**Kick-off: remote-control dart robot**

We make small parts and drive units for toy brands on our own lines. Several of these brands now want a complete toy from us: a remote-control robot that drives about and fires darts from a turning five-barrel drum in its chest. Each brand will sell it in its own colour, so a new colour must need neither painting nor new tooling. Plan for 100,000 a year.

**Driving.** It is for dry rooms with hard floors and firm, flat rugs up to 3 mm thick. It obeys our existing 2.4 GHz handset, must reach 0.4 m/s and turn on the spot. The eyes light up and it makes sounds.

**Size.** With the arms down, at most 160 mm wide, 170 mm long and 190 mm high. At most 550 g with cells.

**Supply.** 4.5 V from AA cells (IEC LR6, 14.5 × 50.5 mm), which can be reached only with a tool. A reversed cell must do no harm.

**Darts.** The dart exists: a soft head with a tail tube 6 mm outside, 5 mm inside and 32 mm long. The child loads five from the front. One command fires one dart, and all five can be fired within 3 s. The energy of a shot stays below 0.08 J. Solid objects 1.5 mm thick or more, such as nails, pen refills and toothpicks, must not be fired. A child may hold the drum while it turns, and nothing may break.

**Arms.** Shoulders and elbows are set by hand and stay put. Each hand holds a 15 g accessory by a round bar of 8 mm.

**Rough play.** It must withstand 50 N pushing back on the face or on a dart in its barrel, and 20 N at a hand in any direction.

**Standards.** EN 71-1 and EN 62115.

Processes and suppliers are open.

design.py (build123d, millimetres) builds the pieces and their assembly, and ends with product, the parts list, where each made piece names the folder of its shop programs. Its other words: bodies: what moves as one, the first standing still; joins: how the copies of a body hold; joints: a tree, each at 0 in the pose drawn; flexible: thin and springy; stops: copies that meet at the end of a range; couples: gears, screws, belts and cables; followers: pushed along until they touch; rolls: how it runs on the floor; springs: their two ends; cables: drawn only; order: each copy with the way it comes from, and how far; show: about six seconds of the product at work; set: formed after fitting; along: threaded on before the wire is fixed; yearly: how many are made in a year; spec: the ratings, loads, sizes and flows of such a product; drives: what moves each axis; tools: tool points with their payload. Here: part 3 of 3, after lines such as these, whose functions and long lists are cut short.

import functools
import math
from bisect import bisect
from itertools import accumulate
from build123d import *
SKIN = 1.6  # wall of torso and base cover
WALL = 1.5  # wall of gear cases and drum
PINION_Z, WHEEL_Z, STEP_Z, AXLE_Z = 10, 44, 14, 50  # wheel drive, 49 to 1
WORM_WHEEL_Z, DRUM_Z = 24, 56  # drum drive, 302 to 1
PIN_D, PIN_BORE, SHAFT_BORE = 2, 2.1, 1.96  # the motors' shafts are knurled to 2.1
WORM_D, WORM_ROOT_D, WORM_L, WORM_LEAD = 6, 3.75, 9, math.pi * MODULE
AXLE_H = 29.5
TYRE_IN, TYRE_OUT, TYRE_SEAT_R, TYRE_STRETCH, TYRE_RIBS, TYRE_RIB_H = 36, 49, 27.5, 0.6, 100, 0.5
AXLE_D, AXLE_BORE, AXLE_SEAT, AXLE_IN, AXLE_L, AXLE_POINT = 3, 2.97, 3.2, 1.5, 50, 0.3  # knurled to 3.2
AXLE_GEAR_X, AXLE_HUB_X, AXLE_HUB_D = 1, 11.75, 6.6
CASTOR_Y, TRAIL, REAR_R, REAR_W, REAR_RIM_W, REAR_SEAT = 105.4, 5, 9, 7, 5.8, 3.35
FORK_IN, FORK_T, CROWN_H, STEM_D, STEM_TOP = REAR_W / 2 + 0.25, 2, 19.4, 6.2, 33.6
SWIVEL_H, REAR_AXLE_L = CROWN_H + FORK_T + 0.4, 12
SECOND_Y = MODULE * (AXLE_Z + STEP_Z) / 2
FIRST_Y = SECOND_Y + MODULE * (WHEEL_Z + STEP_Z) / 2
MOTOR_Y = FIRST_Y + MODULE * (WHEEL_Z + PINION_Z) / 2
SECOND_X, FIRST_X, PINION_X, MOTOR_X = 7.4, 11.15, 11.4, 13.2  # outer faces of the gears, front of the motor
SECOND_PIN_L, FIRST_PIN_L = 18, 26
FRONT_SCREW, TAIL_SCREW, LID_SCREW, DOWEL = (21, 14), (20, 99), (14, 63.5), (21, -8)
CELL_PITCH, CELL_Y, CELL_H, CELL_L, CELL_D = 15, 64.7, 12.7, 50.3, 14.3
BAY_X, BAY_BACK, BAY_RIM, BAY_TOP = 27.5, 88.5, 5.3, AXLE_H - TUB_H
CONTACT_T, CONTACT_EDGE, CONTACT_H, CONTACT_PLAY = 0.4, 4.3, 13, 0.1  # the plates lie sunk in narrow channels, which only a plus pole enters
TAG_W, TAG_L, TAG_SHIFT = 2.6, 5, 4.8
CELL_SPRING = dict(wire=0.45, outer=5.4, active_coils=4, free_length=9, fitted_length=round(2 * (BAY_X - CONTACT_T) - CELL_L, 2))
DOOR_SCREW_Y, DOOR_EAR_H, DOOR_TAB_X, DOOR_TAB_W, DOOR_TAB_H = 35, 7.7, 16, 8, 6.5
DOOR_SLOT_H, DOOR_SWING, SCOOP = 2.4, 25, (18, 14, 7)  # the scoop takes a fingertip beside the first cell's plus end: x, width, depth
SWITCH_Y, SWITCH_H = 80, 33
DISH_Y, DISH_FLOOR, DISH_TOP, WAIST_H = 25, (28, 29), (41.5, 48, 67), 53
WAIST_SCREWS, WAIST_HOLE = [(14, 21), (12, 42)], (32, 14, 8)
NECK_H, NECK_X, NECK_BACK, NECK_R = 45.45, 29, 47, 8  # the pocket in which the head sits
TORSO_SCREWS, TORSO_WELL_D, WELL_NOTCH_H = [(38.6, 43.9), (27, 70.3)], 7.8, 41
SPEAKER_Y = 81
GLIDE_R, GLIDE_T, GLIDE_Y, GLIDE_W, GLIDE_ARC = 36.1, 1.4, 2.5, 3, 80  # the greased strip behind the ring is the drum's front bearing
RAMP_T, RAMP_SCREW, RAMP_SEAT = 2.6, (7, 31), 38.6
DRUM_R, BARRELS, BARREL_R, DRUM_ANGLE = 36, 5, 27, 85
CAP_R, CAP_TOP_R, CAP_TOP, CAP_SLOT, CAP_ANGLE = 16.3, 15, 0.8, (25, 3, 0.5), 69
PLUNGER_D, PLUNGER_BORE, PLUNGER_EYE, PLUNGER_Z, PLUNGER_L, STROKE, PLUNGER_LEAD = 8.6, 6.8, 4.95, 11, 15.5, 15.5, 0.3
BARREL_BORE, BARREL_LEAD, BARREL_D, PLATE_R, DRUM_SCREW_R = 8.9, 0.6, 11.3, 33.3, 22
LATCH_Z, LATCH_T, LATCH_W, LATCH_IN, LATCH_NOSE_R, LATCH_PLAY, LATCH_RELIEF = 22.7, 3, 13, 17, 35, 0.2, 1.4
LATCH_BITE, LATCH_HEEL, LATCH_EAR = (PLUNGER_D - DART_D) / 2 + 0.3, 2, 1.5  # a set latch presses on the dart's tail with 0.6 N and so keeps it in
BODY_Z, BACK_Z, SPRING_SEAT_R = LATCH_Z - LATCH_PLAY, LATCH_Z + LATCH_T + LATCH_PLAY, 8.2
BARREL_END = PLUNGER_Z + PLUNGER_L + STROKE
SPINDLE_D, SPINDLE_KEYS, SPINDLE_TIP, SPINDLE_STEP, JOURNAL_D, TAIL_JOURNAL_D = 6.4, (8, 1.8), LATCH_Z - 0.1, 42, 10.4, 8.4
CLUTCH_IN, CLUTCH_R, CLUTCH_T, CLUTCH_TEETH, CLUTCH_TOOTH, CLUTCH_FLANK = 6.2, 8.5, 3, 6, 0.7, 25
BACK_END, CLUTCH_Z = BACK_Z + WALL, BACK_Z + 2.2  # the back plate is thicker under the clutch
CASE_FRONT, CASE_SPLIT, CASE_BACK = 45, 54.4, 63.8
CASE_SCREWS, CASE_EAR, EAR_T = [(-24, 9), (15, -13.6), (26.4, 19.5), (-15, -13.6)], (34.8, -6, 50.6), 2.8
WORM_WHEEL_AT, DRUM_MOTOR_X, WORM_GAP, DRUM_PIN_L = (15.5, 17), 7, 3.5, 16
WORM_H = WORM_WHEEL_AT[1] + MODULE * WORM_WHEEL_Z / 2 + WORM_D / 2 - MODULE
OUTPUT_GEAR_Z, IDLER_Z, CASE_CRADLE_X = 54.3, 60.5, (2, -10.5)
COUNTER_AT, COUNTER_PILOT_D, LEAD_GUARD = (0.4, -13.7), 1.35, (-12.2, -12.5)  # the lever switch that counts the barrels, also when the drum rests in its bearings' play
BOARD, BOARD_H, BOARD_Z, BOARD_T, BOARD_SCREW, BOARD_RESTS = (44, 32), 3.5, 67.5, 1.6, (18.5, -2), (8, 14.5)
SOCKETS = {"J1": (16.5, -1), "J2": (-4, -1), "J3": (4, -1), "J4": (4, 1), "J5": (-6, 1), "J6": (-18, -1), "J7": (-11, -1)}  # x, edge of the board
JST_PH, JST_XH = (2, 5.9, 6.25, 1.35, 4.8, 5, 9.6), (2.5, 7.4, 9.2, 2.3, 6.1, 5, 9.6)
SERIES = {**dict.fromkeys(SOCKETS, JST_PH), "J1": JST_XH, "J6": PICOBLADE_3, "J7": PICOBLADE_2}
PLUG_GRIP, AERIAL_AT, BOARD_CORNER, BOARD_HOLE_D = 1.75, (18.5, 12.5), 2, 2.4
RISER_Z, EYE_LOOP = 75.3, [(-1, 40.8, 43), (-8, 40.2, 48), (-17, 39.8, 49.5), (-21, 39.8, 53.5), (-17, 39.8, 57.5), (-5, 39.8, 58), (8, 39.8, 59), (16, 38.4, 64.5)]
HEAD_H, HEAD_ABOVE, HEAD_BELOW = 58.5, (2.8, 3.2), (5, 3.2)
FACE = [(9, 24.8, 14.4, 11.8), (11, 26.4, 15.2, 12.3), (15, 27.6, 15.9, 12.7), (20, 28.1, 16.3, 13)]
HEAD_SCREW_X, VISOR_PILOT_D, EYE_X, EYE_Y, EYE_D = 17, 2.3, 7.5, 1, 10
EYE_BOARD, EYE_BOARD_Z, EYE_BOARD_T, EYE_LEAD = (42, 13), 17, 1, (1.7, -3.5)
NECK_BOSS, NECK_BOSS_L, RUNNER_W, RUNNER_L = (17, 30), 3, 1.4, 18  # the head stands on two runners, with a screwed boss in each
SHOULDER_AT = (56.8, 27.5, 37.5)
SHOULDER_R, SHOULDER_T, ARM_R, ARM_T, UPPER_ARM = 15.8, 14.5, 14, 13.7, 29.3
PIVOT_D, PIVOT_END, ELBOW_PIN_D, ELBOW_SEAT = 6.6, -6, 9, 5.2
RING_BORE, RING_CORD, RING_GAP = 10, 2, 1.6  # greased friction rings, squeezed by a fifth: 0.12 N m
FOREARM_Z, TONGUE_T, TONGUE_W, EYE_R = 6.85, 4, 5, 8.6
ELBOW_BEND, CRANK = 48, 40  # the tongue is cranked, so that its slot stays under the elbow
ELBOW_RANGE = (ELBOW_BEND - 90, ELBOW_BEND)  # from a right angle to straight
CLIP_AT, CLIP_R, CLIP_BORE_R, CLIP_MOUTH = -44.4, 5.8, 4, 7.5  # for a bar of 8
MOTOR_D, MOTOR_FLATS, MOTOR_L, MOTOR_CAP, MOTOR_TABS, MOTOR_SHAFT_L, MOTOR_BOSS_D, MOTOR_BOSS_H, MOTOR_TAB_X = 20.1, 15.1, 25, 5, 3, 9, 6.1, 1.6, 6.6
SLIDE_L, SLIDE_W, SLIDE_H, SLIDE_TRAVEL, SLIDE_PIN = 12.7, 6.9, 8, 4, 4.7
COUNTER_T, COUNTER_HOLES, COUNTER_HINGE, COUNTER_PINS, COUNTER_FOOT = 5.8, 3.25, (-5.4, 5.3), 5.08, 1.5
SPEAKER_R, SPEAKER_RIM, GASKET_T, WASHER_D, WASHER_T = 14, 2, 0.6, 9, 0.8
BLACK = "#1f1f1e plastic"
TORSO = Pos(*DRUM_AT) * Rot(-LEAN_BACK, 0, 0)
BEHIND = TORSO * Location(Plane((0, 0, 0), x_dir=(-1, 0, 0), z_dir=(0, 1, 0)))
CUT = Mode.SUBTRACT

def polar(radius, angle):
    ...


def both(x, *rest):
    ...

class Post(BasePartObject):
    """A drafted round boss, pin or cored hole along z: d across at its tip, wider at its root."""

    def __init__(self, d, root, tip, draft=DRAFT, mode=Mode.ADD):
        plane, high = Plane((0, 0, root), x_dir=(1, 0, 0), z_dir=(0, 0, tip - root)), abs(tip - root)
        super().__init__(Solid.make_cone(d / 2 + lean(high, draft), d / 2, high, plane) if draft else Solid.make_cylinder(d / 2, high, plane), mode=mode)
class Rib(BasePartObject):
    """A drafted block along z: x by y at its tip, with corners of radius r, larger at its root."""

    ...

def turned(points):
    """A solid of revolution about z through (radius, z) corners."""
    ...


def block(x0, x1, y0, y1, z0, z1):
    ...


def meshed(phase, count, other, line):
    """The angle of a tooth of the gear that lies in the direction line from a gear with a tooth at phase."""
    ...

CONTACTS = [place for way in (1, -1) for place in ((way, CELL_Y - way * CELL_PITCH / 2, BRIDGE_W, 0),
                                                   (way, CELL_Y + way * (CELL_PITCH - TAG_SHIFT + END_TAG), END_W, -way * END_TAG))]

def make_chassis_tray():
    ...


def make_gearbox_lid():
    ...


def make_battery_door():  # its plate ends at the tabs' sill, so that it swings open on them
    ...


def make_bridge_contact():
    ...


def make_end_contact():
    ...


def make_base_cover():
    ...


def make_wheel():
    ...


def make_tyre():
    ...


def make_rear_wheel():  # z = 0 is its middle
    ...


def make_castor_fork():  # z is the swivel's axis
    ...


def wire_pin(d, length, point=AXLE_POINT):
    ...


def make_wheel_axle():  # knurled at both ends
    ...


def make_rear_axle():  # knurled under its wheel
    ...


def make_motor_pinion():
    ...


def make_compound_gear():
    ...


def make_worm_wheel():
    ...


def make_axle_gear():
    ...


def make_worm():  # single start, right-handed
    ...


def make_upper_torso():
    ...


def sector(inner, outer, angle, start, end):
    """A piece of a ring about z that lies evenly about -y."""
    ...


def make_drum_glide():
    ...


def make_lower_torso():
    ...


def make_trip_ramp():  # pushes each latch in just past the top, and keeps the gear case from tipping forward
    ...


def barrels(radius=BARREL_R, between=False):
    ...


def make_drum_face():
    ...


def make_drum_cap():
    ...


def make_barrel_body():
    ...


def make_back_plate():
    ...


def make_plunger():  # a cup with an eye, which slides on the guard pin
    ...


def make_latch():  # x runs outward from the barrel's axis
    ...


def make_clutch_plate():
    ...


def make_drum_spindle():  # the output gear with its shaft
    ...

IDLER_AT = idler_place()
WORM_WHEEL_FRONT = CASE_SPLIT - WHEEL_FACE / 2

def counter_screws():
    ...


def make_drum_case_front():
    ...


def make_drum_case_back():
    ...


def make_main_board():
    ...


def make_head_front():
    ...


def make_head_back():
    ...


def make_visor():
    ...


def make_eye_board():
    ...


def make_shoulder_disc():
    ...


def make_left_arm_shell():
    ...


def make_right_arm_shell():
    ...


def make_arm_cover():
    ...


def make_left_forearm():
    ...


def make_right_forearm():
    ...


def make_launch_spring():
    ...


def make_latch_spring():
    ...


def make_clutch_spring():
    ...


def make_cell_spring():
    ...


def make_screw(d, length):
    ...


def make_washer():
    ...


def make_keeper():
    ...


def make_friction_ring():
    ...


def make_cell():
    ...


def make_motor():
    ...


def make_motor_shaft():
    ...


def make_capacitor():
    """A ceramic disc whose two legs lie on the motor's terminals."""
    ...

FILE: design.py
def make_power_switch():
    with BuildPart() as body:
        Rib(SLIDE_L - 0.4, SLIDE_W - 0.4, 0, SLIDE_H, draft=0)
        Rib(SLIDE_L, SLIDE_W, 0.8, SLIDE_H, draft=0)  # steel frame
        Rib(2 * SLIDE_TRAVEL + 0.2, 3.2, SLIDE_H, SLIDE_H - 1, draft=0, mode=CUT)
        with Locations((0, 0), *both(SLIDE_PIN, 0)):
            Rib(1.2, 0.4, 0, -3.2, draft=0)
    return body.part


def make_power_lever():
    with BuildPart() as lever:
        with Locations((-SLIDE_TRAVEL / 2, 0)):
            Rib(SLIDE_TRAVEL, 3, SLIDE_H - 0.95, SLIDE_H + 4, draft=0)
    return lever.part


def make_counter_switch():
    middle = 6.5 / 2 - COUNTER_FOOT
    with BuildPart() as case:
        with Locations((0, middle, COUNTER_T / 2)):
            Box(12.8, 6.5, COUNTER_T)
        chamfer(case.edges().filter_by(Axis.Z), 0.4)
        with Locations(*both(COUNTER_HOLES, 0)):
            Post(2, 0, COUNTER_T, draft=0, mode=CUT)
        with Locations((-1.5, 3.6, COUNTER_T / 2)):
            Box(2.5, 2.8, 1.7, mode=CUT)  # the plunger's guide
        with Locations((*COUNTER_HINGE, COUNTER_T / 2)):
            Cylinder(0.65, 3.4, mode=CUT)
        with BuildSketch(Plane.XY.offset(COUNTER_T - 1.2)):
            with Locations((0, middle)):
                Rectangle(12.8, 6.5)
                Rectangle(12.4, 6.1, mode=CUT)
        extrude(amount=0.15, mode=CUT)  # joint of case and cover
    return case.part


def make_counter_terminals():
    with BuildPart() as terminals:
        with Locations((0, -3.25, COUNTER_T / 2), *both(COUNTER_PINS, -3.25, COUNTER_T / 2)):
            Box(0.5, 3.5, 1.2)
    return terminals.part


def make_counter_lever():
    length, curl, thick = 9.4, 1.3, 0.3
    with BuildPart() as lever:
        with Locations(Location((*COUNTER_HINGE, COUNTER_T / 2), (0, 0, 12.5))):
            Cylinder(0.6, 3.2)
            with Locations(((length - curl) / 2, 0)):
                Box(length - curl, thick, 3.2)
            with Locations((length, 0)):  # its tip is curled like a roller
                add(Rot(0, 0, 180) * sector(curl - thick / 2, curl + thick / 2, 180, -1.6, 1.6))
        with Locations((-1.5, 5.03, COUNTER_T / 2)):
            Cylinder(0.8, 2.06, rotation=(90, 0, 0))  # plunger
    return lever.part


def make_speaker_basket():
    r, a = SPEAKER_R, SPEAKER_R - SPEAKER_RIM - 0.8
    with BuildPart() as basket:
        add(turned([(0, -2.6), (11, -2.6), (a, -GASKET_T), (r, -GASKET_T), (r, -1.1), (a + 0.5, -1.1), (11.4, -3.1), (0, -3.1)]))
        with PolarLocations(8.875, 6):
            Post(2.2, 0, -5, draft=0, mode=CUT)  # vents
        Post(13.5, -2.6, -5, draft=0)  # the magnet in its cup
        fillet(basket.edges().group_by(Axis.Z)[0], 0.5)
    return basket.part


def make_speaker_cone():
    a, g = SPEAKER_R - SPEAKER_RIM, -GASKET_T
    with BuildPart() as cone:
        with BuildSketch(Plane.XZ):  # rim, roll, cone and dome
            with BuildLine():
                for up in (0, 0.25):
                    Line((a - 0.02, g + up), (a - 0.8, g + up))
                    ThreePointArc((a - 0.8, g + up), (a - 1.78, g + up + 0.2), (a - 2.76, g + up))
                    Line((a - 2.76, g + up), (4.86, up - 2))
                    ThreePointArc((4.86, up - 2), (2.43, up - 1.08), (0, up - 0.78))
                Line((a - 0.02, g), (a - 0.02, g + 0.25))
                Line((0, -0.78), (0, -0.53))
            make_face()
        revolve(axis=Axis.Z)
    return cone.part


def make_speaker_gasket():
    with BuildPart() as gasket:
        Post(2 * SPEAKER_R, 0, -GASKET_T, draft=0)
        Post(2 * (SPEAKER_R - SPEAKER_RIM), 0, -GASKET_T, draft=0, mode=CUT)
    return gasket.part


def make_speaker_terminals():
    with BuildPart() as terminals:
        with Locations((0, -8.875)):
            Rib(5.13, 3.65, -3.1, -3.7, draft=0)
        with Locations(*both(1.35, -8.875)):
            Post(2.16, -3.7, -3.9, draft=0)  # solder
    return terminals.part


def make_socket(series):
    """A side-entry header; its mouth faces -y, its pins stand on y = 0."""
    _, width, front, back, height, depth, _ = series
    with BuildPart() as socket:
        add(block(-width / 2, width / 2, -front, back, 0, height))
        add(block(0.55 - width / 2, width / 2 - 0.55, -front, depth - front, 0.6, height - 0.6), mode=CUT)
        add(block(-0.8, 0.8, -front, depth - 0.8 - front, height - 0.6, height), mode=CUT)  # keyway
    return socket.part


def make_plug(series):
    _, width, front, _, height, depth, _ = series
    with BuildPart() as plug:
        add(block(0.54 - width / 2, width / 2 - 0.54, -front - 0.05, depth - front, 0.59, height - 0.59))
        add(block(0.05 - width / 2, width / 2 - 0.05, -front - PLUG_GRIP, -front - 0.05, 0.3, height))
        add(block(-0.75, 0.75, -front - 0.05, depth - 1.2 - front, height - 0.6, height))  # key
    return plug.part


# ---------------------------------------------------------------- where everything stands


def aim(origin, z_dir, x_dir=None):
    return Location(Plane(origin, x_dir=x_dir, z_dir=z_dir))


def on_axle(way, x, y, phase=0.0, inward=False, z=AXLE_H):
    """A place on a cross shaft of the base; phase turns a tooth up from +y."""
    return aim((way * x, y, z), (-way if inward else way, 0, 0), (0, *polar(1, phase)))


def point(place, *at):
    return [round(v, 3) for v in (place * Pos(*at)).position]


def heading(place, *to):
    return [round(v, 5) for v in (place * Pos(*to)).position - place.position]


SIDES = {"left": 1, "right": -1}
UP, DOWN, FLIP = Location(), Rot(180, 0, 0), Rot(0, 180, 0)
SECOND_PHASE = meshed(0, AXLE_Z, STEP_Z, 0)
FIRST_PHASE = meshed(SECOND_PHASE, WHEEL_Z, STEP_Z, 0)
PINION_PHASE = meshed(FIRST_PHASE, WHEEL_Z, PINION_Z, 0)
IDLER_PHASE = meshed(DRUM_ANGLE, DRUM_Z, STEP_Z, math.degrees(math.atan2(*IDLER_AT[::-1])))
WORM_WHEEL_PHASE = meshed(IDLER_PHASE, WHEEL_Z, STEP_Z, math.degrees(math.atan2(WORM_WHEEL_AT[1] - IDLER_AT[1], WORM_WHEEL_AT[0] - IDLER_AT[0])))
WORM_PHASE = 180 - 360 * (WORM_WHEEL_AT[0] - DRUM_MOTOR_X - WORM_GAP) / WORM_LEAD - WORM_WHEEL_Z * (90 - WORM_WHEEL_PHASE)

DRUM = BEHIND * Rot(0, 0, DRUM_ANGLE)
BARREL = [DRUM * Rot(0, 0, 360 / BARRELS * k) * Pos(BARREL_R, 0, 0) for k in range(BARRELS)]
MOTORS = [*(on_axle(way, MOTOR_X, MOTOR_Y, 90 + 90 * way, inward=True) for way in SIDES.values()), BEHIND * aim((DRUM_MOTOR_X, WORM_H, CASE_SPLIT), (1, 0, 0), (0, 1, 0))]
HEAD = BEHIND * Pos(0, HEAD_H, 0)
ARM = [TORSO * aim((way * SHOULDER_AT[0], *SHOULDER_AT[1:]), (way, 0, 0), (0, way, 0)) for way in SIDES.values()]
ELBOW = [arm * Pos(0, -UPPER_ARM, 0) for arm in ARM]
FOREARMS = [elbow * Pos(0, 0, FOREARM_Z) * Rot(0, 0, way * (90 - ELBOW_BEND)) for elbow, way in zip(ELBOW, SIDES.values())]
CONTACT = [aim((way * BAY_X, y, BAY_TOP), (-way, 0, 0), (0, -way, 0)) for way, y, *_ in CONTACTS]
CELL_ENDS = [(-1, CELL_Y - CELL_PITCH), (1, CELL_Y), (-1, CELL_Y + CELL_PITCH)]  # the side of each cell's minus pole
CELL_SEAT = [aim((way * (BAY_X - CONTACT_T), y, CELL_H), (-way, 0, 0)) for way, y in CELL_ENDS]
POWER, CASTOR = Pos(0, SWITCH_Y, SWITCH_H), Pos(0, CASTOR_Y, 0)
COUNTER = BEHIND * aim((*COUNTER_AT, CASE_FRONT), (0, 0, -1), (1, 0, 0))
SPEAKER = BEHIND * Pos(0, 0, SPEAKER_Y) * Rot(0, 0, 180)
MAIN_BOARD = BEHIND * Pos(0, BOARD_H, BOARD_Z) * Rot(0, 0, 180)
SOCKET = {ref: MAIN_BOARD * Pos(x, edge * SERIES[ref][-1], BOARD_T) * Rot(0, 0, 90 + 90 * edge) for ref, (x, edge) in SOCKETS.items()}
LOAD_SOCKETS = [place for ref, place in SOCKET.items() if SERIES[ref] == JST_PH]
EYES = HEAD * Pos(0, 0, EYE_BOARD_Z + EYE_BOARD_T) * FLIP

if __name__ == "__main__":
    screw_8, screw_10, screw_12, screw_16, board_screw, counter_screw = (make_screw(*size) for size in ((2.6, 8), (2.6, 10), (2.6, 12), (2.6, 16), (2.2, 6.5), (1.7, 10)))
    wheel, tyre, wheel_axle = make_wheel(), make_tyre(), make_wheel_axle()
    axle_gear, compound_gear, motor_pinion, drum_pin = make_axle_gear(), make_compound_gear(), make_motor_pinion(), wire_pin(PIN_D, DRUM_PIN_L, 0.2)
    motor, motor_shaft, capacitor, socket, plug = make_motor(), make_motor_shaft(), make_capacitor(), make_socket(JST_PH), make_plug(JST_PH)

    cell, cell_spring, bridge_contact, end_contact = make_cell(), make_cell_spring(), make_bridge_contact(), make_end_contact()
    plunger, latch, launch_spring, latch_spring = make_plunger(), make_latch(), make_launch_spring(), make_latch_spring()
    shoulder_disc, arm_cover, friction_ring, washer = make_shoulder_disc(), make_arm_cover(), make_friction_ring(), make_washer()
    ways = SIDES.values()
    assembly = Compound(children=[
        UP * make_chassis_tray(),  # Chassis tray-1
        UP * make_gearbox_lid(),  # Gearbox lid-1
        UP * make_base_cover(),  # Base cover-1
        UP * make_battery_door(),  # Battery door-1
        *[place * bridge_contact for place in CONTACT[::2]],  # Bridge contact
        *[place * end_contact for place in CONTACT[1::2]],  # End contact
        *[place * cell_spring for place in CELL_SEAT],  # Cell spring
        *[place * Pos(0, 0, CELL_SPRING["fitted_length"]) * cell for place in CELL_SEAT],  # Cell
        POWER * make_power_switch(),  # Power switch-1
        POWER * make_power_lever(),  # Power lever-1
        *[on_axle(way, 0, 0) * wheel for way in ways],  # Wheel
        *[on_axle(way, 0, 0, 90) * tyre for way in ways],  # Tyre
        *[on_axle(way, AXLE_IN, 0) * wheel_axle for way in ways],  # Wheel axle
        *[on_axle(way, AXLE_GEAR_X, 0) * axle_gear for way in ways],  # Axle gear
        *[on_axle(way, x, y, phase, inward=True) * compound_gear for x, y, phase in ((SECOND_X, SECOND_Y, SECOND_PHASE), (FIRST_X, FIRST_Y, FIRST_PHASE)) for way in ways],  # Compound gear
        BEHIND * Pos(*IDLER_AT, IDLER_Z) * Rot(0, 0, IDLER_PHASE) * DOWN * compound_gear,  # Compound gear-5
        on_axle(1, -SECOND_PIN_L / 2, SECOND_Y) * wire_pin(PIN_D, SECOND_PIN_L, 0.2),  # Short gear pin-1
        on_axle(1, -FIRST_PIN_L / 2, FIRST_Y) * wire_pin(PIN_D, FIRST_PIN_L, 0.2),  # Long gear pin-1
        *[on_axle(way, PINION_X, MOTOR_Y, PINION_PHASE, inward=True) * motor_pinion for way in ways],  # Motor pinion
        *[place * motor for place in MOTORS],  # Motor
        *[place * motor_shaft for place in MOTORS],  # Motor shaft
        *[place * Pos(0, 0, 0.7 - MOTOR_L - MOTOR_TABS) * capacitor for place in MOTORS],  # Capacitor
        CASTOR * make_castor_fork(),  # Castor fork-1
        on_axle(1, -REAR_AXLE_L / 2, CASTOR_Y + TRAIL, z=REAR_R) * make_rear_axle(),  # Rear axle-1
        on_axle(1, 0, CASTOR_Y + TRAIL, z=REAR_R) * make_rear_wheel(),  # Rear wheel-1
        TORSO * make_lower_torso(),  # Lower torso-1
        TORSO * make_upper_torso(),  # Upper torso-1
        TORSO * make_trip_ramp(),  # Trip ramp-1
        BEHIND * Pos(0, 0, GLIDE_Y + 0.1) * make_drum_glide(),  # Drum glide-1
        DRUM * make_drum_face(),  # Drum face-1
        BEHIND * Rot(0, 0, CAP_ANGLE) * make_drum_cap(),  # Drum cap-1
        DRUM * make_barrel_body(),  # Barrel body-1
        DRUM * make_back_plate(),  # Back plate-1
        *[place * Pos(0, 0, PLUNGER_Z) * plunger for place in BARREL],  # Plunger
        *[place * Pos(0, 0, PLUNGER_Z + WALL) * launch_spring for place in BARREL],  # Launch spring
        *[place * Pos(0, 0, LATCH_Z) * latch for place in BARREL],  # Latch
        *[place * aim((SPRING_SEAT_R - BARREL_R, 0, LATCH_Z + LATCH_T / 2), (1, 0, 0)) * latch_spring for place in BARREL],  # Latch spring
        DRUM * make_drum_spindle(),  # Drum spindle-1
        DRUM * Pos(0, 0, CLUTCH_Z) * make_clutch_plate(),  # Clutch plate-1
        DRUM * Pos(0, 0, CLUTCH_Z + CLUTCH_T) * make_clutch_spring(),  # Clutch spring-1
        BEHIND * make_drum_case_front(),  # Drum case front-1
        BEHIND * make_drum_case_back(),  # Drum case back-1
        BEHIND * Pos(*WORM_WHEEL_AT, WORM_WHEEL_FRONT) * Rot(0, 0, WORM_WHEEL_PHASE) * make_worm_wheel(),  # Worm wheel-1
        MOTORS[2] * Pos(0, 0, WORM_GAP) * Rot(0, 0, WORM_PHASE) * make_worm(),  # Worm-1
        *[BEHIND * Pos(*place, CASE_SPLIT - DRUM_PIN_L / 2) * drum_pin for place in (IDLER_AT, WORM_WHEEL_AT)],  # Drum gear pin
        COUNTER * make_counter_switch(),  # Counter switch-1
        COUNTER * make_counter_terminals(),  # Counter terminals-1
        COUNTER * make_counter_lever(),  # Counter lever-1
        MAIN_BOARD * make_main_board(),  # Main board-1
        SOCKET["J1"] * make_socket(JST_XH),  # Supply socket-1
        SOCKET["J1"] * make_plug(JST_XH),  # Supply plug-1
        *[place * socket for place in LOAD_SOCKETS],  # Socket
        *[place * plug for place in LOAD_SOCKETS],  # Plug
        SOCKET["J6"] * make_socket(SERIES["J6"]),  # Eye socket-1
        SOCKET["J6"] * make_plug(SERIES["J6"]),  # Eye plug-1
        SOCKET["J7"] * make_socket(SERIES["J7"]),  # Speaker socket-1
        SOCKET["J7"] * make_plug(SERIES["J7"]),  # Speaker plug-1
        SPEAKER * make_speaker_basket(),  # Speaker basket-1
        SPEAKER * make_speaker_cone(),  # Speaker cone-1
        SPEAKER * make_speaker_gasket(),  # Speaker gasket-1
        SPEAKER * make_speaker_terminals(),  # Speaker terminals-1
        HEAD * make_head_front(),  # Head front-1
        HEAD * make_head_back(),  # Head back-1
        HEAD * make_visor(),  # Visor-1
        EYES * make_eye_board(),  # Eye board-1
        *[place * shoulder_disc for place in ARM],  # Shoulder disc
        ARM[0] * make_left_arm_shell(),  # Left arm shell-1
        ARM[1] * make_right_arm_shell(),  # Right arm shell-1
        *[place * arm_cover for place in ARM],  # Arm cover
        FOREARMS[0] * make_left_forearm(),  # Left forearm-1
        FOREARMS[1] * make_right_forearm(),  # Right forearm-1
        *[place * Pos(0, 0, -RING_GAP / 2) * friction_ring for place in ARM],  # Friction ring
        *[place * Pos(0, 0, WALL + RING_GAP / 2) * friction_ring for place in ELBOW],  # Friction ring
        *[place * DOWN * washer for place in (*(arm * Pos(0, 0, PIVOT_END) for arm in ARM), DRUM * Pos(0, 0, SPINDLE_TIP))],  # Washer
        CASTOR * Pos(0, 0, STEM_TOP) * washer,  # Washer-4
        CASTOR * Pos(0, 0, STEM_TOP + WASHER_T) * screw_8,  # Castor screw-1
        *[Pos(*place, AXLE_H + WALL) * screw_8 for place in both(*LID_SCREW)],  # Lid screw
        *[Pos(*place, AXLE_H - WALL) * DOWN * screw_10 for place in (*both(*FRONT_SCREW), *both(*TAIL_SCREW))],  # Cover screw
        Pos(0, DOOR_SCREW_Y, DOOR_EAR_H - WALL) * DOWN * screw_8,  # Door screw-1
        Pos(0, DOOR_SCREW_Y, DOOR_EAR_H) * make_keeper(),  # Keeper-1
        *[Pos(*place, WAIST_H + SKIN) * screw_8 for screw in WAIST_SCREWS for place in both(*screw)],  # Waist screw
        *[TORSO * Pos(*place, WALL) * screw_8 for screw in TORSO_SCREWS for place in both(*screw)],  # Torso screw
        *[TORSO * Pos(*place, RAMP_SEAT - WALL) * DOWN * screw_8 for place in both(*RAMP_SCREW)],  # Ramp screw
        *[TORSO * Pos(x, CASE_EAR[2], CASE_EAR[1] + EAR_T) * screw_10 for x, in both(CASE_EAR[0])],  # Ear screw
        *[BEHIND * Pos(*place, CASE_BACK) * screw_16 for place in CASE_SCREWS],  # Case screw
        *[BEHIND * Pos(*place, CASE_FRONT - COUNTER_T) * DOWN * counter_screw for place in counter_screws()],  # Counter screw
        *[DRUM * place * Pos(0, 0, BACK_END) * screw_12 for place in barrels(DRUM_SCREW_R, between=True)],  # Drum screw
        DRUM * Pos(0, 0, SPINDLE_TIP - WASHER_T) * DOWN * screw_8,  # Spindle screw-1
        *[MAIN_BOARD * Pos(*place, BOARD_T) * board_screw for place in both(*BOARD_SCREW)],  # Board screw
        *[HEAD * Pos(x, 0, FACE[-1][0] + WALL) * screw_10 for x, in both(HEAD_SCREW_X)],  # Head screw
        *[TORSO * Pos(*place, NECK_H - NECK_BOSS_L - WALL) * DOWN * screw_8 for place in both(*NECK_BOSS)],  # Neck screw
        *[place * Pos(0, 0, PIVOT_END - WASHER_T) * DOWN * screw_8 for place in ARM],  # Shoulder screw
        *[place * Pos(0, 0, ELBOW_SEAT - WALL) * DOWN * screw_8 for place in ELBOW],  # Elbow screw
    ])


def copies(name, *numbers):
    return [f"{name}-{k}" for k in numbers]


def moulded(name, material="ABS", finish=BLACK):
    return name, {"folder": name.lower().replace(" ", "_"), "material": material, "finish": finish}


def lead(colour, *points, d=1.0):
    """A wire through points of the frame."""
    ends = [Vector(*p) for p in points]
    ways = [((q - p).normalized() if k else Vector()) + ((r - q).normalized() if k < len(ends) - 1 else Vector())
            for k, (p, q, r) in enumerate(zip([ends[0], *ends], ends, [*ends[1:], ends[-1]]))]
    return {"d": d, "finish": f"{colour} plastic", "through": [["frame", [round(v, 2) for v in p], [round(v, 3) for v in way.normalized()]] for p, way in zip(ends, ways)]}


def inside(*points):
    """Points given as the drum's drive is, from behind."""
    return [point(BEHIND, *p) for p in points]


def into(ref, pin):
    """The last two points of a wire that ends in a plug."""
    span, _, front, _, height, *_ = SERIES[ref]
    return [point(SOCKET[ref], pin * span / 2, -front - PLUG_GRIP - out, height / 2) for out in (1.5, 0)]


def through_waist(x, y):
    return [(x, y, WAIST_H - 1.5), (x, y, WAIST_H + 1.5)]


def riser(ref, pin, lane):
    """From the waist up behind the board, and over into a socket on its top edge."""
    last = into(ref, pin)
    x, y, z = (BEHIND.inverse() * Pos(*last[0])).position
    return [*inside((0.7 * lane, -25.4, 64.5), (lane, -19.5, 72.4), (lane, -11, RISER_Z), (lane, y - 0.5, RISER_Z), ((lane + x) / 2, y + 3.3, (RISER_Z + z) / 2)), *last]


def wheel_lead(way, pin, colour):
    """From a wheel motor's terminal over the lid and up through the waist."""
    x, y, lane = way * (MOTOR_X + MOTOR_L + 2.4), MOTOR_Y + pin * MOTOR_TAB_X, WAIST_HOLE[0] - 1 + pin
    up = way * (2.2 + pin * 0.8)
    return lead(colour, (x, y, AXLE_H + 1), (x, y, AXLE_H + 9.5), (x - way * 3, y - 2, AXLE_H + 14), (way * 29, lane + 3 + 2 * pin, AXLE_H + 17.6), (way * 18, lane, AXLE_H + 17.4),
                (up + way * 4.5, lane, AXLE_H + 17.6), *through_waist(up, lane), *riser("J3" if way > 0 else "J2", way * pin, -way * (8.6 + 0.6 * pin)))


BACKWARD, OUTWARD = heading(BEHIND, 0, 0, 1), [heading(place, 1, 0, 0) for place in BARREL]
FORWARD, UPWARD, DOWNWARD = [-v for v in BACKWARD], heading(TORSO, 0, 0, 1), heading(TORSO, 0, 0, -1)
FIVE, LOADS, OWN_PLUGS = range(1, BARRELS + 1), range(1, len(LOAD_SOCKETS) + 1), ("Supply", "Eye", "Speaker")
MOTOR_NAME, SPEAKER_NAME = "small brushed DC motor 130, 6 V, 12500 rpm, knurled shaft", "small loudspeaker 28 x 5, 8 ohm, 0.5 W"
SLIDE_NAME, COUNTER_NAME = "slide switch SPDT, 12.7 x 6.9, 4 mm travel, lever 4", "subminiature microswitch with simulated roller lever R1.3, 13 x 6, 3 A, PCB"
SCREWS = {"2.6x8": ("Lid", "Door", "Waist", "Torso", "Ramp", "Spindle", "Shoulder", "Elbow", "Neck", "Castor"), "2.6x10": ("Cover", "Head", "Ear"), "2.6x12": ("Drum",), "2.6x16": ("Case",),
          "2.2x6.5": ("Board",), "1.7x10": ("Counter",)}


def hinge(name, on, at, axis, **more):
    return {"name": name, "type": "hinge", "on": on, "moves": name, "at": at, "axis": axis, **more}


def mesh(follows, drive, ratio, *between):
    return {"follows": follows, "drive": drive, "ratio": ratio, "between": list(between)}


def put(names, way=None, travel=30, **more):
    return {"put": [names] if isinstance(names, str) else names, **({"from": list(way), "travel": travel} if way else {}), **more}


def group(name, steps, way, travel, **more):
    return [{"group": name, "steps": steps}, put(f"@{name}", way, travel, **more)]


def plugs(*refs):
    return copies("Plug", *[list(SOCKETS).index(ref) for ref in refs])


def motor_steps(k, gear):
    return [put([f"Motor-{k}", f"Motor shaft-{k}"]), put(gear, heading(MOTORS[k - 1], 0, 0, 1), 12), put(f"Capacitor-{k}", heading(MOTORS[k - 1], 0, 0, -1), 8)]


def axle_steps(k, way):
    return [put(f"Wheel-{k}"), put(f"Tyre-{k}", (-way, 0, 0), 25), put(f"Wheel axle-{k}", (-way, 0, 0), 30), put(f"Axle gear-{k}", (-way, 0, 0), 15)]


def arm_steps(k, side):
    inner = (-SIDES[side], 0, 0)
    return [put(f"{side.title()} arm shell-1"), put(f"{side.title()} forearm-1", inner, 20), put(f"Friction ring-{k + 2}", inner, 15), put(f"Arm cover-{k}", inner, 20),
            put(f"Elbow screw-{k}", inner, 15),
            put(f"Friction ring-{k}", inner, 15), put(f"Shoulder disc-{k}", inner, 20), put(f"Washer-{k}", inner, 20), put(f"Shoulder screw-{k}", inner, 25)]


ABOVE, BELOW, LEFT, RIGHT = (0, 0, 1), (0, 0, -1), (1, 0, 0), (-1, 0, 0)
product = {
    "name": "Remote-control dart robot",
    "yearly": 100000,
    "pieces": {
        **dict(moulded(name) for name in ("Chassis tray", "Gearbox lid", "Base cover", "Battery door", "Wheel", "Lower torso", "Upper torso", "Drum face", "Drum cap",
                                          "Barrel body", "Back plate", "Drum case front", "Drum case back",
                                          "Head front", "Head back", "Shoulder disc", "Left arm shell", "Right arm shell", "Arm cover", "Left forearm", "Right forearm")),
        **dict(moulded(name, "acetal (POM)", "white plastic") for name in ("Axle gear", "Compound gear", "Motor pinion", "Worm", "Drum spindle", "Trip ramp", "Drum glide")),
        **dict(moulded(name, "PA6", "white plastic") for name in ("Worm wheel", "Clutch plate", "Latch")),  # they slide on acetal
        **dict([moulded("Plunger", "acetal (POM)"), moulded("Castor fork", "acetal (POM)"), moulded("Rear wheel", "PP"), moulded("Tyre", "TPE", "#232323 rubber")]),
        **dict([moulded("Visor", "PC", "#2c2c2e plastic")]),
        **{name: {"folder": name.lower().replace(" ", "_"), "material": material, "finish": finish} for name, material, finish in (
            ("Wheel axle", "cold-heading steel C10C", "zinc steel"), ("Rear axle", "cold-heading steel C10C", "zinc steel"), ("Cell spring", "spring steel", "nickel"),
            *[(f"{use} spring", "stainless steel 304", "stainless steel") for use in ("Launch", "Latch", "Clutch")],
            ("Main board", "FR4", "green"), ("Eye board", "FR4", "green"))},
        "Bridge contact": {"folder": "bridge_contact", "material": "steel DC01", "finish": "nickel", "set": True},
        "End contact": {"folder": "end_contact", "material": "steel DC01", "finish": "nickel", "set": True},
        "Motor": {"bought": MOTOR_NAME, "material": "steel", "finish": "zinc steel", "grams": 16.6},
        "Motor shaft": {"bought": MOTOR_NAME, "material": "steel", "finish": "steel", "grams": 0.27},
        "Capacitor": {"bought": "ceramic disc capacitor 100 nF 50 V", "material": "ceramic", "finish": "#c87830 paint", "grams": 0.1},
        "Power switch": {"bought": SLIDE_NAME, "material": "zinc steel", "finish": "zinc steel", "grams": 1.54},
        "Power lever": {"bought": SLIDE_NAME, "material": "pom", "finish": "black plastic", "grams": 0.3},
        "Counter switch": {"bought": COUNTER_NAME, "material": "pbt", "finish": "black plastic", "grams": 0.45},
        "Counter terminals": {"bought": COUNTER_NAME, "material": "brass", "finish": "silver-plated", "grams": 0.066},
        "Counter lever": {"bought": COUNTER_NAME, "material": "stainless steel 301", "finish": "stainless steel", "grams": 0.1},
        "Speaker basket": {"bought": SPEAKER_NAME, "material": "zinc steel", "finish": "zinc steel", "grams": 5.2},
        "Speaker cone": {"bought": SPEAKER_NAME, "material": "paper or polyester film", "finish": "black", "grams": 0.16, "flexible": True},
        "Speaker gasket": {"bought": SPEAKER_NAME, "material": "grey board", "finish": "grey", "grams": 0.08},
        "Speaker terminals": {"bought": SPEAKER_NAME, "material": "epoxy board with solder pads", "finish": "green", "grams": 0.03},
        "Supply socket": {"bought": "JST XH header S2B-XH-A, 2 ways, 3 A", "material": "PA66", "finish": "white plastic", "grams": 0.3},
        "Supply plug": {"bought": "JST XH plug XHP-2 with crimp contacts, 2 ways, 3 A", "material": "PA66", "finish": "white plastic", "grams": 0.2},
        "Socket": {"bought": "JST PH header S2B-PH-K, 2 ways, 2 A", "material": "PA66", "finish": "white plastic", "grams": 0.15},
        "Plug": {"bought": "JST PH plug PHR-2 with crimp contacts, 2 ways, 2 A", "material": "PA66", "finish": "white plastic", "grams": 0.1},
        "Eye socket": {"bought": "Molex PicoBlade header 53048-0310, 3 ways, 1 A", "material": "PA66", "finish": "white plastic", "grams": 0.08},
        "Eye plug": {"bought": "Molex PicoBlade plug 51021-0300 with crimp contacts, 3 ways, 1 A", "material": "PA66", "finish": "white plastic", "grams": 0.05},
        "Speaker socket": {"bought": "Molex PicoBlade header 53048-0210, 2 ways, 1 A", "material": "PA66", "finish": "white plastic", "grams": 0.06},
        "Speaker plug": {"bought": "Molex PicoBlade plug 51021-0200 with crimp contacts, 2 ways, 1 A", "material": "PA66", "finish": "white plastic", "grams": 0.04},
        "Cell": {"bought": "CELL AA", "grams": 23},
        "Short gear pin": {"bought": f"ISO2338 2x{SECOND_PIN_L}"},
        "Long gear pin": {"bought": f"ISO2338 2x{FIRST_PIN_L}"},
        "Drum gear pin": {"bought": f"ISO2338 2x{DRUM_PIN_L}"},
        "Friction ring": {"bought": f"ORING {RING_BORE}x{RING_CORD}"},
        "Keeper": {"bought": "nylon retaining washer for captive screws of 2.6, 5.5 x 0.5", "material": "PA66", "finish": "white plastic", "grams": 0.01},
        "Washer": {"bought": "large washer M3, ISO 7093, 9 x 0.8", "material": "steel", "finish": "zinc steel", "grams": 0.35},
        **{f"{use} screw": {"bought": f"TAPPING {size}"} for size, uses in SCREWS.items() for use in uses},
    },
    "bodies": {
        "frame": ["Chassis tray-1"],
        **{name: parts for k, side in enumerate(SIDES, 1) for name, parts in (
            (f"{side} wheel", [f"Wheel-{k}", f"Tyre-{k}", f"Wheel axle-{k}", f"Axle gear-{k}"]),
            (f"{side} second gear", [f"Compound gear-{k}"]),
            (f"{side} first gear", [f"Compound gear-{k + 2}"]),
            (f"{side} rotor", [f"Motor shaft-{k}", f"Motor pinion-{k}"]),
            (f"{side} shoulder", [f"{side.title()} arm shell-1", f"Arm cover-{k}", f"Washer-{k}", f"Shoulder screw-{k}", f"Elbow screw-{k}", f"Friction ring-{k + 2}"]),
            (f"{side} elbow", [f"{side.title()} forearm-1"]))},
        "castor": ["Castor fork-1", "Washer-4", "Castor screw-1"],
        "rear axle": ["Rear axle-1", "Rear wheel-1"],
        "drum": ["Drum face-1", "Drum cap-1", "Barrel body-1", "Back plate-1", "Drum spindle-1", "Clutch plate-1", "Clutch spring-1", "Washer-3", "Spindle screw-1",
                 *copies("Drum screw", *FIVE), *copies("Launch spring", *FIVE), *copies("Latch spring", *FIVE)],
        "drum idler": ["Compound gear-5"],
        "worm wheel": ["Worm wheel-1"],
        "drum rotor": ["Motor shaft-3", "Worm-1"],
        **{f"plunger {k}": [f"Plunger-{k}"] for k in FIVE},
        **{f"latch {k}": [f"Latch-{k}"] for k in FIVE},
        "counter": ["Counter lever-1"],
        "power": ["Power lever-1"],
    },
    "joins": [
        *[[f"{a}-{k}", f"{b}-{k}", "press"] for k in (1, 2) for a, b in (("Wheel axle", "Wheel"), ("Wheel axle", "Axle gear"), ("Motor shaft", "Motor pinion"))],
        *[[f"Wheel-{k}", f"Tyre-{k}", "press"] for k in (1, 2)],  # stretched into the groove
        ["Rear axle-1", "Rear wheel-1", "press"],
        *[[name, "Chassis tray-1", "stake"] for name in (*copies("Bridge contact", 1, 2), *copies("End contact", 1, 2))],  # their tags are folded over
        ["Cell spring-1", "End contact-2", "solder"], ["Cell spring-2", "Bridge contact-1", "solder"], ["Cell spring-3", "Bridge contact-2", "solder"],
        *[[f"Capacitor-{k}", f"Motor-{k}", "solder"] for k in (1, 2, 3)],
        ["Motor shaft-3", "Worm-1", "press"], ["Drum cap-1", "Drum face-1", "snap"],
        *[[name, "Upper torso-1", "snap"] for name in copies("Shoulder disc", 1, 2)],
        # Plugs hold by their friction locks
        *[join for use in OWN_PLUGS for join in ([f"{use} socket-1", "Main board-1", "solder"], [f"{use} plug-1", f"{use} socket-1", "press"])],
        *[join for k in LOADS for join in ([f"Socket-{k}", "Main board-1", "solder"], [f"Plug-{k}", f"Socket-{k}", "press"])],
    ],
    "joints": [
        *[joint for k, (side, way) in enumerate(SIDES.items(), 1) for joint in (
            hinge(f"{side} wheel", "frame", [way * TYRE_IN, 0, AXLE_H], LEFT),
            hinge(f"{side} second gear", "frame", [way * SECOND_X, SECOND_Y, AXLE_H], LEFT),
            hinge(f"{side} first gear", "frame", [way * FIRST_X, FIRST_Y, AXLE_H], LEFT),
            hinge(f"{side} rotor", "frame", [way * MOTOR_X, MOTOR_Y, AXLE_H], LEFT),
            hinge(f"{side} shoulder", "frame", point(ARM[k - 1], 0, 0, 0), RIGHT, holds_by=[f"Friction ring-{k}", f"Arm cover-{k}"]),
            hinge(f"{side} elbow", f"{side} shoulder", point(ELBOW[k - 1], 0, 0, FOREARM_Z), LEFT, range=list(ELBOW_RANGE),
                  holds_by=[f"Friction ring-{k + 2}", f"{side.title()} forearm-1"]))],
        hinge("castor", "frame", [0, CASTOR_Y, SWIVEL_H], ABOVE),
        hinge("rear axle", "castor", [0, CASTOR_Y + TRAIL, REAR_R], LEFT),
        hinge("drum", "frame", point(BEHIND, 0, 0, CASE_FRONT), BACKWARD),
        hinge("drum idler", "frame", point(BEHIND, *IDLER_AT, IDLER_Z), BACKWARD),
        hinge("worm wheel", "frame", point(BEHIND, *WORM_WHEEL_AT, CASE_SPLIT), BACKWARD),
        hinge("drum rotor", "frame", point(MOTORS[2], 0, 0, 0), heading(MOTORS[2], 0, 0, 1)),
        *[{"name": f"plunger {k}", "type": "slide", "on": "drum", "moves": f"plunger {k}", "at": point(BARREL[k - 1], 0, 0, PLUNGER_Z), "axis": BACKWARD, "range": [0, STROKE]}
          for k in FIVE],
        *[{"name": f"latch {k}", "type": "slide", "on": "drum", "moves": f"latch {k}", "at": point(BARREL[k - 1], 0, 0, LATCH_Z), "axis": OUTWARD[k - 1],
           "range": [-LATCH_RELIEF, LATCH_BITE]} for k in FIVE],
        hinge("counter", "frame", point(COUNTER, *COUNTER_HINGE, COUNTER_T / 2), heading(COUNTER, 0, 0, -1), range=[0, 10.5]),
        {"name": "power", "type": "slide", "on": "frame", "moves": "power", "at": point(POWER, 0, 0, SLIDE_H), "axis": LEFT, "range": [0, SLIDE_TRAVEL]},
    ],
    "stops": [
        *[{"joint": f"{side} elbow", "at": end, "between": [f"{side.title()} forearm-1", f"{side.title()} arm shell-1"]} for side in SIDES for end in ELBOW_RANGE],
        *[{"joint": f"plunger {k}", "at": end, "between": [f"Plunger-{k}", other]} for k in FIVE for end, other in ((0, "Drum face-1"), (STROKE, "Back plate-1"))],
    ],
    "couples": [
        *[couple for k, side in enumerate(SIDES, 1) for couple in (
            mesh(f"{side} second gear", f"{side} wheel", -AXLE_Z / STEP_Z, f"Compound gear-{k}", f"Axle gear-{k}"),
            mesh(f"{side} first gear", f"{side} second gear", -WHEEL_Z / STEP_Z, f"Compound gear-{k + 2}", f"Compound gear-{k}"),
            mesh(f"{side} rotor", f"{side} first gear", -WHEEL_Z / PINION_Z, f"Motor pinion-{k}", f"Compound gear-{k + 2}"))],
        mesh("drum idler", "drum", -DRUM_Z / STEP_Z, "Compound gear-5", "Drum spindle-1"),
        mesh("worm wheel", "drum idler", -WHEEL_Z / STEP_Z, "Worm wheel-1", "Compound gear-5"),
        mesh("drum rotor", "worm wheel", WORM_WHEEL_Z, "Worm-1", "Worm wheel-1"),
    ],
    "followers": [
        *[{"joint": f"latch {k}", "between": [f"Latch-{k}", f"Plunger-{k}", "Trip ramp-1", "Barrel body-1"], "toward": 1} for k in FIVE],
        {"joint": "counter", "between": ["Counter lever-1", "Back plate-1"], "toward": -1},
    ],
    "springs": [
        *[{"copy": f"Launch spring-{k}", "from": [f"plunger {k}", point(BARREL[k - 1], 0, 0, PLUNGER_Z + WALL)], "to": ["drum", point(BARREL[k - 1], 0, 0, BARREL_END)]} for k in FIVE],
        *[{"copy": f"Latch spring-{k}", "from": ["drum", point(BARREL[k - 1], SPRING_SEAT_R - BARREL_R, 0, LATCH_Z + LATCH_T / 2)],
           "to": [f"latch {k}", point(BARREL[k - 1], LATCH_IN - BARREL_R, 0, LATCH_Z + LATCH_T / 2)]} for k in FIVE],
    ],
    # The robot steers by the wheels' difference in speed, and the castor follows
    "rolls": {"along": [0, -1, 0], "wheels": [["left wheel", "Tyre-1"], ["right wheel", "Tyre-2"], ["rear axle", "Rear wheel-1"]]},
    # At 4.5 V a motor gives 9400 rpm, 0.7 mN m running and 2.7 mN m at stall. Spur trains pass 75%; the drum's train passes 35%.
    # A shot takes 0.06 N m at the drum, whose clutch caps the peak below the motor's 0.28.
    "drives": [
        *[{"joint": f"{side} wheel", "by": [f"Motor-{k}", f"Motor shaft-{k}"], "rated": 0.025, "peak": 0.1, "speed": 900} for k, side in enumerate(SIDES, 1)],
        {"joint": "drum", "by": ["Motor-3", "Motor shaft-3"], "rated": 0.07, "peak": 0.15, "speed": 160},
    ],
    "tools": [{"on": f"{side.title()} forearm-1", "at": point(place, way * CLIP_AT, 0, 0), "payload_kg": 0.015} for (side, way), place in zip(SIDES.items(), FOREARMS)],
    # Supply: three AA cells, 4.5 V, 2.1 A with all motors stalled -> slide switch -> J1 -> resettable fuse F1, 1.1 A. The switch cuts every drive.
    # A reversed cell makes no contact; should the supply be reversed all the same, D3 trips the fuse.
    # 4.5 V rail: wheel motors on two DRV8837 bridges by J3 (left) and J2 (right); drum motor on Q1 by J5; speaker on Q2 by J7.
    # Each motor has a resettable fuse of its own, F2 to F4, which holds 0.25 A and trips from 0.5 A: a motor runs on 0.25 A at most and stalls at 0.65 A.
    # The controller ramps each bridge over 0.3 s, 1.5 m/s2, where 5 would lift the tail.
    # 3.0 V rail from the regulator, 60 mA: controller, radio with its wire aerial, counting switch by J4, eye board on Q3 by J6.
    "cables": [
        lead("red", (BAY_X - 2.4, CELL_Y + CELL_PITCH - TAG_SHIFT, BAY_TOP + 2.5), (20, 76, 23.6), (13, 80, 26), (8, 80, 27), (SLIDE_PIN + 0.5, 80, 30), d=1.2),
        lead("red", (0, 80, 29.8), (2.2, 80, 26), (7, 80, 24), (11, 78.4, 24.6), (13.5, 74, 29), (9, 70.5, 35), (4.5, 60, 42), (3.5, 45, 47), (3.5, 38.5, 47.8),
             *through_waist(3.5, 34.6), *riser("J1", -1, -10.6), d=1.2),
        lead("black", (2.4 - BAY_X, CELL_Y - CELL_PITCH + TAG_SHIFT, BAY_TOP + 2.5), (-24, 58, 23.4), (-22.5, 63, 26), (-20, 68, 32), (-13, 64, 39), (-3, 55, 45.2),
             (4.8, 46, 48.4), (5.5, 38.5, 47.8), *through_waist(5.5, 34), *riser("J1", 1, -11.9), d=1.2),
        *[wheel_lead(way, pin, colour) for way in SIDES.values() for pin, colour in ((1, "red"), (-1, "blue"))],
        *[lead(colour, *inside((COUNTER_AT[0] - x, -8.8, z), (COUNTER_AT[0] - x - 2.4, -8.3, z + 0.8 * out), (-7 - out, -8.6, z + 0.8 * out), (-8.8 - out, -11.5, 43.2), (-8.8 - out, -15, 43.2),
                               (-9 - out, -17.9, 44), (-9 - out, -19, 48), (-8 - out, -19.2, 56), (-4 - pin, -19.6, 65), (-4 - pin, -18.8, 69.8)), *into("J4", -pin))
          for colour, x, z, out, pin in (("green", COUNTER_PINS, 42.1, 0, -1), ("white", 0, 42.7, 1.3, 1))],
        *[lead(colour, *inside((-20.4, WORM_H + pin * MOTOR_TAB_X, CASE_SPLIT + 1), (-20, WORM_H + 0.4 + pin * 5.2, 62), (-16.5, WORM_H - 1 + pin * 4.6, 64.8),
                               (-12.6 + 0.6 * pin, 15.5, 64.6), (-3, 8.6 + 0.6 * pin, 64.6), (5 + 0.6 * pin, 2, 64.6), (5 + 0.6 * pin, -12, 64.8), (5 + 0.6 * pin, -17, 65.2), (5.6 + 0.8 * pin, -19.4, 68)),
                               *into("J5", pin)) for colour, pin in (("red", 1), ("blue", -1))],
        # The eyes' lead has a loop above the gear case, so that it is plugged in with the chest lifted by 50
        *[lead(colour, *inside((pin * EYE_LEAD[0], HEAD_H + EYE_LEAD[1], EYE_BOARD_Z + EYE_BOARD_T), (pin * 1.3, HEAD_H - 4.5, 28), (pin, 50, 36.5), (pin, 44.5, 38.5),
                               *[(x, y + 0.55 * pin, z) for x, y, z in EYE_LOOP], (18 + pin, 33, 68.3), (18 + pin, 27, 71.2)), *into("J6", -pin))
          for colour, pin in (("yellow", 1), ("black", -1))],
        *[lead(colour, *inside((pin * 1.3, 9.5, 77), (2 + pin, 15, 76.6), (5.5 + pin, 23, 76.8), (9 + pin, 26.2, 74.3)), *into("J7", -pin)) for colour, pin in (("white", 1), ("black", -1))],
        # The aerial is a quarter wave of wire with a free end
        lead("white", point(MAIN_BOARD, *AERIAL_AT, BOARD_T), *inside((-20, -9.6, 71.4), (-23.6, -10.6, 69), (-27, -14.5, 63), (-28.5, -16.5, 56), (-29, -16.5, 49))),
    ],
    # Leads are soldered as their pieces go in and drawn up through lid, waist and neck with their plugs on; only the plugs are steps here
    "order": [
        put("Chassis tray-1"),
        *group("left bridge", [put("Bridge contact-1"), put("Cell spring-2", RIGHT, 8)], BELOW, 25),
        *group("right bridge", [put("Bridge contact-2"), put("Cell spring-3", LEFT, 8)], BELOW, 25),
        *group("minus contact", [put("End contact-2"), put("Cell spring-1", LEFT, 8)], BELOW, 25),
        put("End contact-1", BELOW, 25),
        *group("gear train", [  # meshed in a nest, then lifted into the tray
            put("Short gear pin-1"), put("Compound gear-1", LEFT, 12), put("Compound gear-2", RIGHT, 12),
            *[step for k, way in enumerate(SIDES.values(), 1) for step in group(f"axle {k}", axle_steps(k, way), (0, -1, 0), 12)],
            *group("first shaft", [put("Long gear pin-1"), put("Compound gear-3", LEFT, 12), put("Compound gear-4", RIGHT, 12)], (0, 1, 0), 12),
            *[step for k in (1, 2) for step in group(f"motor {k}", motor_steps(k, f"Motor pinion-{k}"), (0, 1, 0), 12)]], ABOVE, 35),
        put("Gearbox lid-1", ABOVE), put(copies("Lid screw", 1, 2), ABOVE),
        put(["Power switch-1", "Power lever-1"], ABOVE),
        *group("castor", [put("Castor fork-1"), put("Rear wheel-1", BELOW, 20), put("Rear axle-1", LEFT, 15)], BELOW, 20), put("Washer-4", ABOVE, 10), put("Castor screw-1", ABOVE, 15),
        put("Base cover-1", ABOVE, 50), put(copies("Cover screw", 1, 2, 3, 4), BELOW, 40),
        put("Lower torso-1", ABOVE, 40), put(copies("Waist screw", 1, 2, 3, 4), ABOVE, 60), put("Drum glide-1", UPWARD, 45),

        *group("drum unit", [
            put("Drum case front-1"), put(["Counter switch-1", "Counter terminals-1", "Counter lever-1"], FORWARD, 12), put(copies("Counter screw", 1, 2), FORWARD, 15),
            put(copies("Drum gear pin", 1, 2), BACKWARD, 20), put("Drum spindle-1", BACKWARD, 45),
            put("Worm wheel-1", BACKWARD, 15), put("Compound gear-5", BACKWARD, 15), *group("motor 3", motor_steps(3, "Worm-1"), BACKWARD, 25),
            put("Drum case back-1", BACKWARD, 20), put(copies("Case screw", 1, 2, 3, 4), BACKWARD, 25),
            put("Clutch spring-1", FORWARD, 25), put("Clutch plate-1", FORWARD, 15),
            *group("barrels", [
                put("Drum face-1"), put("Barrel body-1", BACKWARD, 25), put(copies("Latch", *FIVE), BACKWARD, 10), put(copies("Plunger", *FIVE), BACKWARD, 25),
                put(copies("Latch spring", *FIVE), BACKWARD, 10), put(copies("Launch spring", *FIVE), BACKWARD, 35),
                put("Back plate-1", BACKWARD, 25), put(copies("Drum screw", *FIVE), BACKWARD, 35)], FORWARD, 30),
            put("Washer-3", FORWARD, 30), put("Spindle screw-1", FORWARD, 40), put("Drum cap-1", FORWARD, 15),
            *group("board", [put("Main board-1"), put([*(f"{use} socket-1" for use in OWN_PLUGS), *copies("Socket", *LOADS)], BACKWARD, 10)], BACKWARD, 15), put(copies("Board screw", 1, 2), BACKWARD, 15),
            put(plugs("J4", "J5"), DOWNWARD, 8)], UPWARD, 60),
        put(copies("Ear screw", 1, 2), UPWARD, 50), put([f"Speaker {part}-1" for part in ("basket", "cone", "gasket", "terminals")], UPWARD, 35),
        put([*(f"{use} plug-1" for use in OWN_PLUGS), *plugs("J2", "J3")], UPWARD, 15),
        *group("chest", [
            put("Upper torso-1"),
            *group("head", [  # built face down in a nest
                put("Visor-1"), put("Head front-1", BACKWARD, 15), put("Eye board-1", BACKWARD, 10), put("Head back-1", BACKWARD, 10), put(copies("Head screw", 1, 2), BACKWARD, 35)], UPWARD, 25),
            put(copies("Neck screw", 1, 2), DOWNWARD, 55), put("Trip ramp-1", DOWNWARD, 50), put(copies("Ramp screw", 1, 2), DOWNWARD, 55)], UPWARD, 50),
        put(copies("Torso screw", 1, 2, 3, 4), UPWARD, 75),
        *[step for k, (side, way) in enumerate(SIDES.items(), 1) for step in group(f"{side} arm", arm_steps(k, side), (way, 0, 0), 20)],
        put(copies("Cell", 1, 2, 3), BELOW, 25), *group("door", [put("Battery door-1"), put("Keeper-1", ABOVE, 5)], (0, *polar(-1, DOOR_SWING)), 15,
                                                        turn={"at": [0, BAY_BACK, DOOR_TAB_H], "axis": LEFT, "angle": DOOR_SWING}),
        put("Door screw-1", BELOW, 15),  # it is captive in the door
    ],
    "show": [
        {"move": {"power": SLIDE_TRAVEL}, "light": True, "seconds": 0.3},
        {"move": {**{f"plunger {k}": STROKE for k in FIVE}, "left shoulder": 70, "right shoulder": 40, "left elbow": 45, "right elbow": -40}, "seconds": 1},
        {"move": {"roll": 250}, "seconds": 1.5},
        *[step for k in FIVE for step in ({"move": {"drum": 26 + 360 / BARRELS * (k - 1)}, "seconds": 0.45, "steady": True},
                                          {"move": {f"plunger {(1 - k) % BARRELS + 1}": 0}, "seconds": 0.1})],
        {"move": {"roll": 0, "drum": 360, "left shoulder": 0, "right shoulder": 0, "left elbow": 0, "right elbow": 0}, "seconds": 1.2},
    ],
    "spec": {
        "size": [143, 151, 169], "volts": 4.5,
        "grams": 450,
        "loads": [{"on": "Plunger-1", "newtons": 50, "way": BACKWARD}, {"on": "Head front-1", "newtons": 50, "way": BACKWARD}, {"joint": "left elbow", "newtons": 20},
                  {"on": "Left forearm-1", "newtons": 20, "way": LEFT, "at": point(FOREARMS[0], CLIP_AT, 0, 0)}],  # a child's push
    },
}
